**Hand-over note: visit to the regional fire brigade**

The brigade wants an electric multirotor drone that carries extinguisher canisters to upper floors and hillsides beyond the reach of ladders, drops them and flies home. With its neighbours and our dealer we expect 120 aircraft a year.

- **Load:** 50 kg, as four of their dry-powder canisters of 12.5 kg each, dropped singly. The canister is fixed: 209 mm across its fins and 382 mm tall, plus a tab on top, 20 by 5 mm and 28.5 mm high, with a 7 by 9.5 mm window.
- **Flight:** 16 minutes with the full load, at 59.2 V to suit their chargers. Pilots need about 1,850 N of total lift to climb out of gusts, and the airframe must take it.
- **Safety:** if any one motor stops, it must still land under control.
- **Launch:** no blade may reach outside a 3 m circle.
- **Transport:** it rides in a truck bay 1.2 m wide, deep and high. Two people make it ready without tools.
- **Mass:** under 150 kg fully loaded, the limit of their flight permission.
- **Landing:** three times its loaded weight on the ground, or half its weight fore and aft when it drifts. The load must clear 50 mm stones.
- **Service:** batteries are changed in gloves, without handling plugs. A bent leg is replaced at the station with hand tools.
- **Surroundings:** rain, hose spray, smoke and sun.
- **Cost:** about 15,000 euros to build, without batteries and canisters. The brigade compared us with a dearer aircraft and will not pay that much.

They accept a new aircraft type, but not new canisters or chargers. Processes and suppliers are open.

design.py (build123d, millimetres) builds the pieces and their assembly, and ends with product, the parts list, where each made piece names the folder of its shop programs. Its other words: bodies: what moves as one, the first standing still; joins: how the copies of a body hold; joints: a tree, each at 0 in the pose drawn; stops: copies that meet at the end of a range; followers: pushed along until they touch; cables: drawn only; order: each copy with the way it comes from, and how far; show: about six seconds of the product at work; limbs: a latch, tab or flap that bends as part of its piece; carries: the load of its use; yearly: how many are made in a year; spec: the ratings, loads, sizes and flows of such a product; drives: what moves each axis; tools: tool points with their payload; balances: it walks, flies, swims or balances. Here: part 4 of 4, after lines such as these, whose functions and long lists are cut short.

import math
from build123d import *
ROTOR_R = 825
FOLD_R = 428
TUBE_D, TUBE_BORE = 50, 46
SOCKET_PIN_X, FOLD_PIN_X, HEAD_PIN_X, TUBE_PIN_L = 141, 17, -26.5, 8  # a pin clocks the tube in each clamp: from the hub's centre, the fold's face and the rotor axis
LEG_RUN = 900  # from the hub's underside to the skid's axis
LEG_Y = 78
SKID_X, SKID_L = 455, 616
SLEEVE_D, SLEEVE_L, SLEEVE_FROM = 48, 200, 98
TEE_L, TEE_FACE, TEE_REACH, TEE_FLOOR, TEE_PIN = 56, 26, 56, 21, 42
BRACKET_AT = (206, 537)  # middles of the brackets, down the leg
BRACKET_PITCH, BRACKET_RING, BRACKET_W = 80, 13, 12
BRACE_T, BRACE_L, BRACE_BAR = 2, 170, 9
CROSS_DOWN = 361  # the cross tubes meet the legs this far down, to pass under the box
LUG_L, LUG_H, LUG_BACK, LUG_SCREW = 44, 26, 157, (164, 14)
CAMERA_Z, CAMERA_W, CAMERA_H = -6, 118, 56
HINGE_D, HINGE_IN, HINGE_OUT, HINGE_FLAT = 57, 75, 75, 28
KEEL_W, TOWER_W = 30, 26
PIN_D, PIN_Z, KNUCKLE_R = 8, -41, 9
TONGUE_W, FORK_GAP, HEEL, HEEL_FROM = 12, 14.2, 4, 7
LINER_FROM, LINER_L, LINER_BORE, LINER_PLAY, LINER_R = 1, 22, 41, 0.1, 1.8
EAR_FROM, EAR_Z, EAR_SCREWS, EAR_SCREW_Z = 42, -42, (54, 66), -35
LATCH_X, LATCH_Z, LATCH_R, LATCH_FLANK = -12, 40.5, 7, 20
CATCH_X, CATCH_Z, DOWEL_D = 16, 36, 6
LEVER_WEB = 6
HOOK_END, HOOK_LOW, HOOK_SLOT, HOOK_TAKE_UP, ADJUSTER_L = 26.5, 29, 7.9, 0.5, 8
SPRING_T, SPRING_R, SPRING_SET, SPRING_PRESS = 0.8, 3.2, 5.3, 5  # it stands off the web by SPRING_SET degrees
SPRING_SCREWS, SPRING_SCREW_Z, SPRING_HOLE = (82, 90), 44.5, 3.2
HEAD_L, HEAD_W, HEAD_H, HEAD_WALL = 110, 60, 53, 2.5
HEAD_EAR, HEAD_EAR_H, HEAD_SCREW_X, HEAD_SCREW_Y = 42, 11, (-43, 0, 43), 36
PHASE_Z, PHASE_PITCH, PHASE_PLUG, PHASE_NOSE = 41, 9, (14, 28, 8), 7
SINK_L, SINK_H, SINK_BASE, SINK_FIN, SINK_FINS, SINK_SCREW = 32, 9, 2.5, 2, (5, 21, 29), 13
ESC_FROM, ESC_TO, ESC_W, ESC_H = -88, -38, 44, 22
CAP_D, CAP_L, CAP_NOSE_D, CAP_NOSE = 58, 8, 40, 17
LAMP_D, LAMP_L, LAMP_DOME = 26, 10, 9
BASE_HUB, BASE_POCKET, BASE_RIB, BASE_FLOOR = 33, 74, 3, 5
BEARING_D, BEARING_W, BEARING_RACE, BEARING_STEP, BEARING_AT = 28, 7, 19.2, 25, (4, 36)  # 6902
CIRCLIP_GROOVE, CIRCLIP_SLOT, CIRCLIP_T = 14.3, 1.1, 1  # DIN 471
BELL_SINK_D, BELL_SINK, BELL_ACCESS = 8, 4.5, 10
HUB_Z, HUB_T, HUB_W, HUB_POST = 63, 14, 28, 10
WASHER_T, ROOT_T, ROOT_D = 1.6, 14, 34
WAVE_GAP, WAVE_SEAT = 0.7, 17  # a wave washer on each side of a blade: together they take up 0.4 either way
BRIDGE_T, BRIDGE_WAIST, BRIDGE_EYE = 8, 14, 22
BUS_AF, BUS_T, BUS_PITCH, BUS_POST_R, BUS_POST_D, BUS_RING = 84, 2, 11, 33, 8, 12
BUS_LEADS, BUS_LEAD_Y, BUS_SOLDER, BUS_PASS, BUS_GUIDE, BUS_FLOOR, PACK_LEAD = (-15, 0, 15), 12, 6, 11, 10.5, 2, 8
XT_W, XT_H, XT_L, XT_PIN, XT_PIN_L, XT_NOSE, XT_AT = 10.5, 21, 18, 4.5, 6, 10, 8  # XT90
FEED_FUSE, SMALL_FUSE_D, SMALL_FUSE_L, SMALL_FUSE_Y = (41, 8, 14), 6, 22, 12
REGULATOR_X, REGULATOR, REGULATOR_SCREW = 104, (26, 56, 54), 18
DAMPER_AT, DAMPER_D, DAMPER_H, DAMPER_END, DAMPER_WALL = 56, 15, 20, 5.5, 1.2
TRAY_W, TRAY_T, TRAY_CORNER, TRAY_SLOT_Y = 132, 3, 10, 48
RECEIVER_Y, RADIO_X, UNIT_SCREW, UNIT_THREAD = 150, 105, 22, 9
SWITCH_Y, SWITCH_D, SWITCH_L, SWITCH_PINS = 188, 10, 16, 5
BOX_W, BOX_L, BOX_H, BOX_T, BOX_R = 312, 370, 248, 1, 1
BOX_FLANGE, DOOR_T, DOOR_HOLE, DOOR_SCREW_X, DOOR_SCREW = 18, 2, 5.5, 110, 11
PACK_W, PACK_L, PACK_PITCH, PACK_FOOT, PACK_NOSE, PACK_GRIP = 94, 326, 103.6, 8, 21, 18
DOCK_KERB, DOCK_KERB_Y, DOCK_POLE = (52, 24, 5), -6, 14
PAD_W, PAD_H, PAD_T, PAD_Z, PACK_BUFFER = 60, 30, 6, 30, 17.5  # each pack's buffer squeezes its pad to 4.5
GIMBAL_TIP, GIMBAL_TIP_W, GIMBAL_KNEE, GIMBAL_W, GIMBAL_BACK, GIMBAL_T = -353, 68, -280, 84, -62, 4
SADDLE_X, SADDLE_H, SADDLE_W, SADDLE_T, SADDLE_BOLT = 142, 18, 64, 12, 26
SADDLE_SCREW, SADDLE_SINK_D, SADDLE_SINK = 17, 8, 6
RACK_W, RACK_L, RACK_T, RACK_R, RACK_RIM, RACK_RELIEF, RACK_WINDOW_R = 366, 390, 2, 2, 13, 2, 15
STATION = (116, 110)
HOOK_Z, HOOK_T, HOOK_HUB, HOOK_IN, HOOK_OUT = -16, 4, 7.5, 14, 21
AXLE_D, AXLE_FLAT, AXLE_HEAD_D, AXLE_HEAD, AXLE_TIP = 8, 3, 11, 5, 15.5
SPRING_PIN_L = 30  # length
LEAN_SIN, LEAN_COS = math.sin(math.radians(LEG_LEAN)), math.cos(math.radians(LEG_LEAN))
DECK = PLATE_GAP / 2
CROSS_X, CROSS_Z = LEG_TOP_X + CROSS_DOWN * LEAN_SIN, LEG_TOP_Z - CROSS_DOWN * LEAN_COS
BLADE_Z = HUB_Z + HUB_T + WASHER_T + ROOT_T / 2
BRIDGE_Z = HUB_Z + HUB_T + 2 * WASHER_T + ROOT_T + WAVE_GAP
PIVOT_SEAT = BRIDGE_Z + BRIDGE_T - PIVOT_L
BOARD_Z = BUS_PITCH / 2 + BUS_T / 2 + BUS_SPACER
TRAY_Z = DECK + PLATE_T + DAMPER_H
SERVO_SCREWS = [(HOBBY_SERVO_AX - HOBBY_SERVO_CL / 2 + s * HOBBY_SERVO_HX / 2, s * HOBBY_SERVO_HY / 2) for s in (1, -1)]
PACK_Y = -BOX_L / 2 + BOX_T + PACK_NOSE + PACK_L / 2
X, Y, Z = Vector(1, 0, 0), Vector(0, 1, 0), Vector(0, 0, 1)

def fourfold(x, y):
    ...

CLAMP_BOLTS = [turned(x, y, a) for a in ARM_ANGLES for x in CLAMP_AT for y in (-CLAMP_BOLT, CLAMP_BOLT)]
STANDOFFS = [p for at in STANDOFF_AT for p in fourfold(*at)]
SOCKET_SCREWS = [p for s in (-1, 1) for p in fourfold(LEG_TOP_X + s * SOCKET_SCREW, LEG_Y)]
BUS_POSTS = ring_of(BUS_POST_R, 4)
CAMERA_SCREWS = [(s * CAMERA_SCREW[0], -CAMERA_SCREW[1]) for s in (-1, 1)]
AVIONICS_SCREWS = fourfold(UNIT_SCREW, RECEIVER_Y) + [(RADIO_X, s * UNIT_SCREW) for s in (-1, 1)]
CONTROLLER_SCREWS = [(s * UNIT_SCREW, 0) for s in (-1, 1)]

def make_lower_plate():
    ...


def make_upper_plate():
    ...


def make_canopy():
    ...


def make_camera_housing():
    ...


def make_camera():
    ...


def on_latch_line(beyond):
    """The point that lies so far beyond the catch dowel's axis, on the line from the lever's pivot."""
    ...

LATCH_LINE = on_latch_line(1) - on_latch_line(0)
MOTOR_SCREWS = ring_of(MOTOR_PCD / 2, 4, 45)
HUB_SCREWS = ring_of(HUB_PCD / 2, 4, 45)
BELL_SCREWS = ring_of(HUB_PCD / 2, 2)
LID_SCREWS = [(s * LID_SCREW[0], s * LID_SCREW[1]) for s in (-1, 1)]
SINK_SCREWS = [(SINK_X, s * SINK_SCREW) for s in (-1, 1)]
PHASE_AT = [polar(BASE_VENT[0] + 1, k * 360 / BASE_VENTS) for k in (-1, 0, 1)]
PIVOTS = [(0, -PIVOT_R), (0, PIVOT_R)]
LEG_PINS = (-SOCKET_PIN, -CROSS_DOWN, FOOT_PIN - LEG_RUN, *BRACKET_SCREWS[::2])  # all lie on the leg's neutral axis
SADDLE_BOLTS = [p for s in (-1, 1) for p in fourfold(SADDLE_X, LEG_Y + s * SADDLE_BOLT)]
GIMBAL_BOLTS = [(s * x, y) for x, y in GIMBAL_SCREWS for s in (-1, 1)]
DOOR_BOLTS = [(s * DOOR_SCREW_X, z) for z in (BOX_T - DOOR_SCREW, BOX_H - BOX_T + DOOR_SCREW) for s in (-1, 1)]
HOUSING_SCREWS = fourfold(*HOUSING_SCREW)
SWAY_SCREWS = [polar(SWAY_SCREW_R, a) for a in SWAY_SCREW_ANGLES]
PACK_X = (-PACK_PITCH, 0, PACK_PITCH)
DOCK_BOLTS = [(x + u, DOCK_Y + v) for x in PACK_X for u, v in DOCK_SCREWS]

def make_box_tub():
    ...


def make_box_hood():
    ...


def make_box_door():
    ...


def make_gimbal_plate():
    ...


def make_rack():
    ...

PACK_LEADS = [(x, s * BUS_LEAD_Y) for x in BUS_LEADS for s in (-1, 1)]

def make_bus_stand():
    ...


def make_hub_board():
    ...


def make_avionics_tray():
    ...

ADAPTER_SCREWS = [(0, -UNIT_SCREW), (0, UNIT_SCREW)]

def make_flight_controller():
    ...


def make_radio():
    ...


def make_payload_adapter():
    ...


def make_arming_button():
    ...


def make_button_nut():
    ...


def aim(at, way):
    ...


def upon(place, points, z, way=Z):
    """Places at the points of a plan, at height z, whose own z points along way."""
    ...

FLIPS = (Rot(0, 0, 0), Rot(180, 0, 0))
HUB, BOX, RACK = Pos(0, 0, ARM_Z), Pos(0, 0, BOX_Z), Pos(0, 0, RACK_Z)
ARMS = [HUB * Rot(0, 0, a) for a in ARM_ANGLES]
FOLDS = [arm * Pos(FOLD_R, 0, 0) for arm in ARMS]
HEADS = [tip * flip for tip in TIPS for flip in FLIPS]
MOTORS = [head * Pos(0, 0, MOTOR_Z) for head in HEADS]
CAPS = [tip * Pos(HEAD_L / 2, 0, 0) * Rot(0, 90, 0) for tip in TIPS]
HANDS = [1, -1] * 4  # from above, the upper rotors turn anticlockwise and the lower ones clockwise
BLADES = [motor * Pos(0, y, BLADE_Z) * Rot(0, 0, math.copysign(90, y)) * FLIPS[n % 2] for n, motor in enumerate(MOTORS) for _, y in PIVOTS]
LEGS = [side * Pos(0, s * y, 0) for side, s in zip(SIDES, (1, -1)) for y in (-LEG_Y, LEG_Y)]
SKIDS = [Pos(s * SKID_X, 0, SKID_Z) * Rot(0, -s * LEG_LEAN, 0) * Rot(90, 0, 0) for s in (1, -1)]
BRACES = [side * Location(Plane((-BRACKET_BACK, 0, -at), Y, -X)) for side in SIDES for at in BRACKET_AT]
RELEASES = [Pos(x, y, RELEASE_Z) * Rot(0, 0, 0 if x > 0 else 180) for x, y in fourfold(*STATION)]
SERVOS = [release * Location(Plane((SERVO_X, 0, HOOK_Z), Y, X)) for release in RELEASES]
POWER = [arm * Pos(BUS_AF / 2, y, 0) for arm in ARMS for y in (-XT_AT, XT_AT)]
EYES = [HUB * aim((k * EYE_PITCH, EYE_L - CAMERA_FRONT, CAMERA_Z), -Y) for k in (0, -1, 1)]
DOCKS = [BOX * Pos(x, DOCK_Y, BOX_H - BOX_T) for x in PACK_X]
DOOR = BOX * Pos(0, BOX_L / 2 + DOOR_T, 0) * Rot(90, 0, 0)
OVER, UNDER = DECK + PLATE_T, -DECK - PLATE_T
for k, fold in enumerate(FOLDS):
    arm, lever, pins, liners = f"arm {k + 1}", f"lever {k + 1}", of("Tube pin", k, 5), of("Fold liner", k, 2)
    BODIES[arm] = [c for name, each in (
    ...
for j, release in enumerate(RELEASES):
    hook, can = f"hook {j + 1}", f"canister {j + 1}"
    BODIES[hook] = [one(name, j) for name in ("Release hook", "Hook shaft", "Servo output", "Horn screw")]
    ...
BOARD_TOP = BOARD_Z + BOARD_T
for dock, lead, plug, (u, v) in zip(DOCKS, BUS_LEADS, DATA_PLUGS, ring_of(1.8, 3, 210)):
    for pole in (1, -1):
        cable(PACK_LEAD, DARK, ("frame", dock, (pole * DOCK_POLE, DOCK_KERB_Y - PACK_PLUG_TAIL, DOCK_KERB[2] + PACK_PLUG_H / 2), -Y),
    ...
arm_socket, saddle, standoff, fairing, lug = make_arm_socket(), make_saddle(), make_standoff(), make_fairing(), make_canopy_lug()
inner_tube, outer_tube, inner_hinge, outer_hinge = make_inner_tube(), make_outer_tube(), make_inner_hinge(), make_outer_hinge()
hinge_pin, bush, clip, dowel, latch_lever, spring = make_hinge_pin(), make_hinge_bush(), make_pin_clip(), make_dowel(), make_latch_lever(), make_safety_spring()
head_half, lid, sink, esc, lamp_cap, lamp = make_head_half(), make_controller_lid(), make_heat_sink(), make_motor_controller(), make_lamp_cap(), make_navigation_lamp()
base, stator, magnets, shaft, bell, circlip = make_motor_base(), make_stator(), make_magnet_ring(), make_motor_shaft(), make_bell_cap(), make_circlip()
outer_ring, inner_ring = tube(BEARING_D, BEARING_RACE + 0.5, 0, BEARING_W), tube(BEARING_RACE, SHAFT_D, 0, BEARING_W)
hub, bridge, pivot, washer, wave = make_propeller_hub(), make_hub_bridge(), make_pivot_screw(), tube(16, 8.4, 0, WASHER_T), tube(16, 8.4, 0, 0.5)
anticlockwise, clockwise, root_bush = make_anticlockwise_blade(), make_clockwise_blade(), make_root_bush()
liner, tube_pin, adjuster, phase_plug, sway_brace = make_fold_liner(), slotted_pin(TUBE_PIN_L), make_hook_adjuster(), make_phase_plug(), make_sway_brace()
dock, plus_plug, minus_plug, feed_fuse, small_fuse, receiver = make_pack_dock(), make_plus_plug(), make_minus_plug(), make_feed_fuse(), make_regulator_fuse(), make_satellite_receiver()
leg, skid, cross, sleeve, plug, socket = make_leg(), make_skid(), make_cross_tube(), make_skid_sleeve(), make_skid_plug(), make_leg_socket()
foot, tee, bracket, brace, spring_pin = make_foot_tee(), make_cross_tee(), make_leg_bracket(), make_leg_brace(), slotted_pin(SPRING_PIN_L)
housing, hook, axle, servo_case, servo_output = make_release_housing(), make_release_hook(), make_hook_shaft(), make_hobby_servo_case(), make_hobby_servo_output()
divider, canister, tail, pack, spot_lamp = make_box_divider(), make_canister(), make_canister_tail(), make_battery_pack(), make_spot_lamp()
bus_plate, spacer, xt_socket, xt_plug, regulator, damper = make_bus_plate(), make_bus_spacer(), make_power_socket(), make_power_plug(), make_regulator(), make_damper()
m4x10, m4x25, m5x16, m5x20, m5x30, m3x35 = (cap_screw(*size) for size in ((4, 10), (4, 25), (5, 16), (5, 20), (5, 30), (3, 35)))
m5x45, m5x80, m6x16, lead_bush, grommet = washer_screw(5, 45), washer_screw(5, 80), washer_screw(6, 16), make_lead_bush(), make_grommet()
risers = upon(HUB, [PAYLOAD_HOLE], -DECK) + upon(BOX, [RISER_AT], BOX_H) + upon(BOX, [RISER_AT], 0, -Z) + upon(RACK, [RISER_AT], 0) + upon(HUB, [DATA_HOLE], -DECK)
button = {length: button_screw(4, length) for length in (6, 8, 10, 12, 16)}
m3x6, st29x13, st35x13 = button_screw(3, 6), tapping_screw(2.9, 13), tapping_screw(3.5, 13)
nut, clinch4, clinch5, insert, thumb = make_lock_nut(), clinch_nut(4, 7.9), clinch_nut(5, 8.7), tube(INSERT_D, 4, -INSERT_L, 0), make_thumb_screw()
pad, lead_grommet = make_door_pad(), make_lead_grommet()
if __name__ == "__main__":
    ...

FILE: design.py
    lug_screws = [(s * LUG_SCREW[0], y) for s in (1, -1) for y in (-LUG_SCREW[1], LUG_SCREW[1])]
    gear_pins = [*(Pos(0, 0, z) for z in LEG_PINS), Pos(-TEE_PIN * LEAN_COS, 0, TEE_PIN * LEAN_SIN - CROSS_DOWN), Pos(0, 0, -LEG_RUN) * Rot(0, 0, 90)]
    pin_top = TUBE_BORE / 2 + TUBE_PIN_L
    arm_pins = [aim((SOCKET_PIN_X, -pin_top, 0), -Y), *(aim((FOLD_R + s * FOLD_PIN_X, HINGE_D / 2, 0), Y) for s in (-1, 1)),
                *(aim((ROTOR_R + HEAD_PIN_X, 0, s * pin_top), Z * s) for s in (1, -1))]

    assembly = Compound(children=[
        HUB * Pos(0, 0, UNDER) * make_lower_plate(),  # Lower plate-1
        HUB * Pos(0, 0, DECK) * make_upper_plate(),  # Upper plate-1
        *[arm * arm_socket for arm in ARMS],  # Arm socket
        *[p * m5x80 for p in upon(HUB, CLAMP_BOLTS, OVER)],  # Clamp bolt
        *[p * nut for p in upon(HUB, CLAMP_BOLTS, UNDER, -Z)],  # Lock nut
        *[p * standoff for p in upon(HUB, STANDOFFS, -DECK)],  # Standoff
        *[p * button[12] for p in upon(HUB, STANDOFFS, UNDER, -Z) + upon(HUB, STANDOFFS, OVER)],  # Standoff screw
        HUB * make_canopy(),  # Canopy-1
        *[HUB * Rot(0, 0, a) * Pos(0, 0, -DECK) * lug for a in (0, 180)],  # Canopy lug
        *[p * insert for p in upon(HUB, lug_screws, -DECK, -Z)],  # Canopy insert
        *[p * button[10] for p in upon(HUB, lug_screws, UNDER, -Z)],  # Canopy screw
        HUB * Pos(0, 0, CAMERA_Z) * make_camera_housing(),  # Camera housing-1
        EYES[0] * make_camera(),  # Camera-1
        *[p * spot_lamp for p in EYES[1:]],  # Spot lamp
        *[p * st29x13 for p in upon(HUB, CAMERA_SCREWS, UNDER, -Z)],  # Camera screw
        HUB * make_bus_stand(),  # Bus stand-1
        *[p * lead_grommet for p in upon(HUB, PACK_LEADS, BUS_FLOOR - DECK)],  # Lead grommet
        *[HUB * Rot(0, 0, a) * Pos(0, 0, s * BUS_PITCH / 2 - BUS_T / 2) * bus_plate for s, a in ((-1, 180), (1, 0))],  # Bus plate
        *[HUB * Pos(x, y, s * BUS_PITCH / 2 + BUS_T / 2) * spacer for s in (-1, 1) for x, y in BUS_POSTS],  # Bus spacer
        *[p * xt_socket for p in POWER],  # Power socket
        *[p * xt_plug for p in POWER],  # Power plug
        *[p * Pos(2 * XT_L, 0, BUS_PITCH / 2) * feed_fuse for p in POWER],  # Feed fuse
        *[HUB * Rot(0, 0, a) * Pos(BUS_AF / 2, SMALL_FUSE_Y, BUS_PITCH / 2) * small_fuse for a in (0, 180)],  # Regulator fuse
        HUB * Pos(0, 0, BOARD_Z) * make_hub_board(),  # Hub board-1
        *[p * st29x13 for p in upon(HUB, BUS_POSTS, UNDER, -Z) + upon(HUB, BUS_POSTS, BOARD_TOP)],  # Stand screw
        *[HUB * Pos(s * REGULATOR_X, 0, -DECK) * regulator for s in (1, -1)],  # Regulator
        HUB * aim((0, SWITCH_Y, UNDER), -Z) * make_arming_button(),  # Arming button-1
        HUB * Pos(0, SWITCH_Y, -DECK) * make_button_nut(),  # Button nut-1
        *[p * damper for p in upon(HUB, fourfold(DAMPER_AT, DAMPER_AT), OVER)],  # Damper
        *[p * button[8] for p in upon(HUB, fourfold(DAMPER_AT, DAMPER_AT), DECK, -Z) + upon(HUB, fourfold(DAMPER_AT, DAMPER_AT), TRAY_Z + TRAY_T)],  # Damper screw
        HUB * Pos(0, 0, TRAY_Z) * make_avionics_tray(),  # Avionics tray-1
        HUB * Pos(0, 0, TRAY_Z + TRAY_T) * make_flight_controller(),  # Flight controller-1
        *[HUB * Pos(0, s * RECEIVER_Y, OVER) * receiver for s in (-1, 1)],  # Satellite receiver
        HUB * Pos(RADIO_X, 0, OVER) * make_radio(),  # Radio-1
        *[p * button[10] for p in upon(HUB, fourfold(REGULATOR_X, REGULATOR_SCREW), UNDER, -Z) + upon(HUB, AVIONICS_SCREWS, DECK, -Z)
          + upon(HUB, CONTROLLER_SCREWS, TRAY_Z, -Z) + upon(RACK, ADAPTER_SCREWS, 0)],  # Unit screw
        *[arm * Rot(0, 90, 0) * inner_tube for arm in ARMS],  # Inner tube
        *[arm * fairing for arm in ARMS],  # Fairing
        *[fold * inner_hinge for fold in FOLDS],  # Inner hinge
        *[fold * outer_hinge for fold in FOLDS],  # Outer hinge
        *[fold * aim((s * x, KEEL_W / 2, EAR_SCREW_Z), Y) * m5x30 for fold in FOLDS for s in (-1, 1) for x in EAR_SCREWS],  # Ear screw
        *[fold * aim((0, s * TONGUE_W / 2, PIN_Z), Y * s) * bush for fold in FOLDS for s in (-1, 1)],  # Hinge bush
        *[fold * aim((0, KEEL_W / 2, PIN_Z), Y) * hinge_pin for fold in FOLDS],  # Hinge pin
        *[fold * Location(Plane((0, -KEEL_W / 2 - 0.12, PIN_Z), Z, -Y)) * clip for fold in FOLDS],  # Pin clip
        *[fold * aim((LATCH_X, -TOWER_W / 2, LATCH_Z), Y) * dowel for fold in FOLDS],  # Lever dowel
        *[fold * aim((CATCH_X, -TOWER_W / 2, CATCH_Z), Y) * dowel for fold in FOLDS],  # Catch dowel
        *[fold * latch_lever for fold in FOLDS],  # Latch lever
        *[fold * spring for fold in FOLDS],  # Safety spring
        *[fold * aim((x, LEVER_WEB / 2 + SPRING_T, SPRING_SCREW_Z), Y) * m3x6 for fold in FOLDS for x in SPRING_SCREWS],  # Spring screw
        *[fold * aim(on_latch_line(DOWEL_D / 2 + ADJUSTER_L), LATCH_LINE) * adjuster for fold in FOLDS],  # Hook adjuster
        *[fold * Location(Plane((s * LINER_FROM, 0, 0), Y, X * s)) * liner for fold in FOLDS for s in (-1, 1)],  # Fold liner
        *[arm * at * tube_pin for arm in ARMS for at in arm_pins],  # Tube pin
        *[arm * Rot(0, 90, 0) * outer_tube for arm in ARMS],  # Outer tube
        *[head * head_half for head in HEADS],  # Head half
        *[head * Pos(x, HEAD_SCREW_Y, HEAD_EAR_H) * m5x20 for head in HEADS for x in HEAD_SCREW_X],  # Head screw
        *[p * lamp_cap for p in CAPS],  # Lamp cap
        *[p * Pos(0, 0, CAP_NOSE - LAMP_L) * lamp for p in CAPS],  # Navigation lamp
        *[head * Pos(0, 0, HEAD_H) * lid for head in HEADS],  # Controller lid
        *[head * Pos(0, 0, HEAD_H) * esc for head in HEADS],  # Motor controller
        *[head * Pos(ESC_TO, 0, PHASE_Z) * phase_plug for head in HEADS],  # Phase plug
        *[p * button[6] for head in HEADS for p in upon(head, LID_SCREWS, HEAD_H, -Z)],  # Lid screw
        *[motor * Pos(x, y, 0) * lead_bush for motor in MOTORS for x, y in PHASE_AT],  # Lead bush
        *[motor * sink for motor in MOTORS],  # Heat sink
        *[p * button[10] for motor in MOTORS for p in upon(motor, SINK_SCREWS, SINK_BASE)],  # Sink screw
        *[motor * base for motor in MOTORS],  # Motor base
        *[p * m5x16 for motor in MOTORS for p in upon(motor, MOTOR_SCREWS, BASE_FLOOR)],  # Motor screw
        *[motor * stator for motor in MOTORS],  # Stator
        *[motor * Pos(0, 0, z) * outer_ring for motor in MOTORS for z in BEARING_AT],  # Bearing outer ring
        *[motor * Pos(0, 0, z) * inner_ring for motor in MOTORS for z in BEARING_AT],  # Bearing inner ring
        *[motor * shaft for motor in MOTORS],  # Motor shaft
        *[motor * Pos(0, 0, BEARING_AT[0] - CIRCLIP_T - 0.05) * circlip for motor in MOTORS],  # Circlip
        *[motor * magnets for motor in MOTORS],  # Magnet ring
        *[motor * bell for motor in MOTORS],  # Bell cap
        *[p * m4x10 for motor in MOTORS for p in upon(motor, BELL_SCREWS, HUB_Z - BELL_SINK)],  # Bell screw
        *[motor * hub for motor in MOTORS],  # Propeller hub
        *[p * m5x30 for motor in MOTORS for p in upon(motor, HUB_SCREWS, HUB_Z + HUB_T)],  # Hub screw
        *[motor * Pos(x, y, z) * washer for motor in MOTORS for x, y in PIVOTS for z in (HUB_Z + HUB_T, BLADE_Z + ROOT_T / 2)],  # Blade washer
        *[motor * Pos(x, y, z - WAVE_GAP) * wave for motor in MOTORS for x, y in PIVOTS for z in (HUB_Z + HUB_T, BRIDGE_Z)],  # Wave washer
        *[p * anticlockwise for m, p in enumerate(BLADES) if HANDS[m // 2] > 0],  # Anticlockwise blade
        *[p * clockwise for m, p in enumerate(BLADES) if HANDS[m // 2] < 0],  # Clockwise blade
        *[p * root_bush for p in BLADES],  # Root bush
        *[motor * Pos(0, 0, BRIDGE_Z) * bridge for motor in MOTORS],  # Hub bridge
        *[p * pivot for motor in MOTORS for p in upon(motor, PIVOTS, PIVOT_SEAT)],  # Pivot screw
        *[motor * Pos(0, 0, BRIDGE_Z + BRIDGE_T) * button[16] for motor in MOTORS],  # Bridge screw
        *[p * leg for p in LEGS],  # Leg
        *[p * socket for p in LEGS],  # Leg socket
        *[p * m6x16 for p in upon(HUB, SOCKET_SCREWS, -DECK)],  # Socket screw
        *[p * Pos(0, 0, -CROSS_DOWN) * tee for p in LEGS],  # Cross tee
        *[p * Pos(0, 0, -LEG_RUN) * foot for p in LEGS],  # Foot tee
        *[p * at * Rot(90, 0, 0) * Pos(0, 0, SPRING_PIN_L / 2) * spring_pin for p in LEGS for at in gear_pins],  # Spring pin
        *[Pos(0, y, CROSS_Z) * Rot(0, 90, 0) * cross for y in (-LEG_Y, LEG_Y)],  # Cross tube
        *[p * skid for p in SKIDS],  # Skid
        *[p * flip * Pos(0, 0, SLEEVE_FROM) * sleeve for p in SKIDS for flip in FLIPS],  # Skid sleeve
        *[p * flip * Pos(0, 0, SKID_L / 2) * plug for p in SKIDS for flip in FLIPS],  # Skid plug
        *[p * Pos(0, 0, -at) * bracket for p in LEGS for at in BRACKET_AT],  # Leg bracket
        *[p * brace for p in BRACES],  # Leg brace
        *[p * button[16] for place in BRACES for p in upon(place, fourfold(LEG_Y, BRACKET_PITCH / 2), BRACE_T)],  # Brace screw
        *[Pos(x, y, CROSS_Z) * flip * saddle for x, y in fourfold(SADDLE_X, LEG_Y) for flip in FLIPS],  # Saddle
        *[Pos(x, y, CROSS_Z) * flip * Pos(0, SADDLE_SCREW, SADDLE_H - SADDLE_SINK) * m4x25 for x, y in fourfold(SADDLE_X, LEG_Y) for flip in FLIPS],  # Saddle screw
        *[p * m5x45 for p in upon(RACK, SADDLE_BOLTS, -RACK_T, -Z)],  # Saddle bolt
        BOX * make_box_tub(),  # Box tub-1
        BOX * make_box_hood(),  # Box hood-1
        *[BOX * Location(Plane(((s * PACK_PITCH - BOX_T) / 2, 0, 0), Y, X)) * divider for s in (-1, 1)],  # Box divider
        *[p * clinch5 for p in upon(BOX, SADDLE_BOLTS, BOX_T)],  # Floor nut
        *[p * clinch4 for p in upon(DOOR, DOOR_BOLTS, DOOR_T + BOX_T) + upon(BOX, GIMBAL_BOLTS, BOX_H - BOX_T, -Z)],  # Box nut
        DOOR * make_box_door(),  # Box door-1
        *[DOOR * Pos(x, PAD_Z, DOOR_T) * pad for x in PACK_X],  # Door pad
        *[p * thumb for p in upon(DOOR, DOOR_BOLTS, 0, -Z)],  # Thumb screw
        BOX * Pos(0, 0, BOX_H) * make_gimbal_plate(),  # Gimbal plate-1
        *[p * button[8] for p in upon(BOX, GIMBAL_BOLTS, BOX_H + GIMBAL_T)],  # Gimbal screw
        *[BOX * Pos(x, PACK_Y, BOX_T) * pack for x in PACK_X],  # Battery pack
        *[p * dock for p in DOCKS],  # Pack dock
        *[p * button[8] for p in upon(BOX, DOCK_BOLTS, BOX_H)],  # Dock screw
        *[p * Pos(DOCK_POLE, DOCK_KERB_Y, DOCK_KERB[2]) * plus_plug for p in DOCKS],  # Plus plug
        *[p * Pos(-DOCK_POLE, DOCK_KERB_Y, DOCK_KERB[2]) * minus_plug for p in DOCKS],  # Minus plug
        RACK * make_rack(),  # Rack-1
        *[p * grommet for p in risers],  # Grommet
        RACK * Pos(0, 0, -RACK_T) * FLIPS[1] * make_payload_adapter(),  # Payload adapter-1
        *[p * housing for p in RELEASES],  # Release housing
        *[p * st35x13 for release in RELEASES for p in upon(release, HOUSING_SCREWS, RACK_T)],  # Housing screw
        *[p * sway_brace for p in RELEASES],  # Sway brace
        *[p * st35x13 for release in RELEASES for p in upon(release, SWAY_SCREWS, RACK_T)],  # Sway screw
        *[p * Location(Plane((0, 0, HOOK_Z), Y, X)) * hook for p in RELEASES],  # Release hook
        *[p * Location(Plane((0, 0, HOOK_Z), Y, X)) * axle for p in RELEASES],  # Hook shaft
        *[p * aim((AXLE_TIP, 0, HOOK_Z), X) * m3x35 for p in RELEASES],  # Horn screw
        *[p * servo_case for p in SERVOS],  # Servo case
        *[p * servo_output for p in SERVOS],  # Servo output
        *[p * st35x13 for servo in SERVOS for p in upon(servo, SERVO_SCREWS, 0, -Z)],  # Servo screw
        *[Pos(x, y, 0) * canister for x, y in fourfold(*STATION)],  # Canister
        *[Pos(x, y, 0) * tail for x, y in fourfold(*STATION)],  # Canister tail
    ])
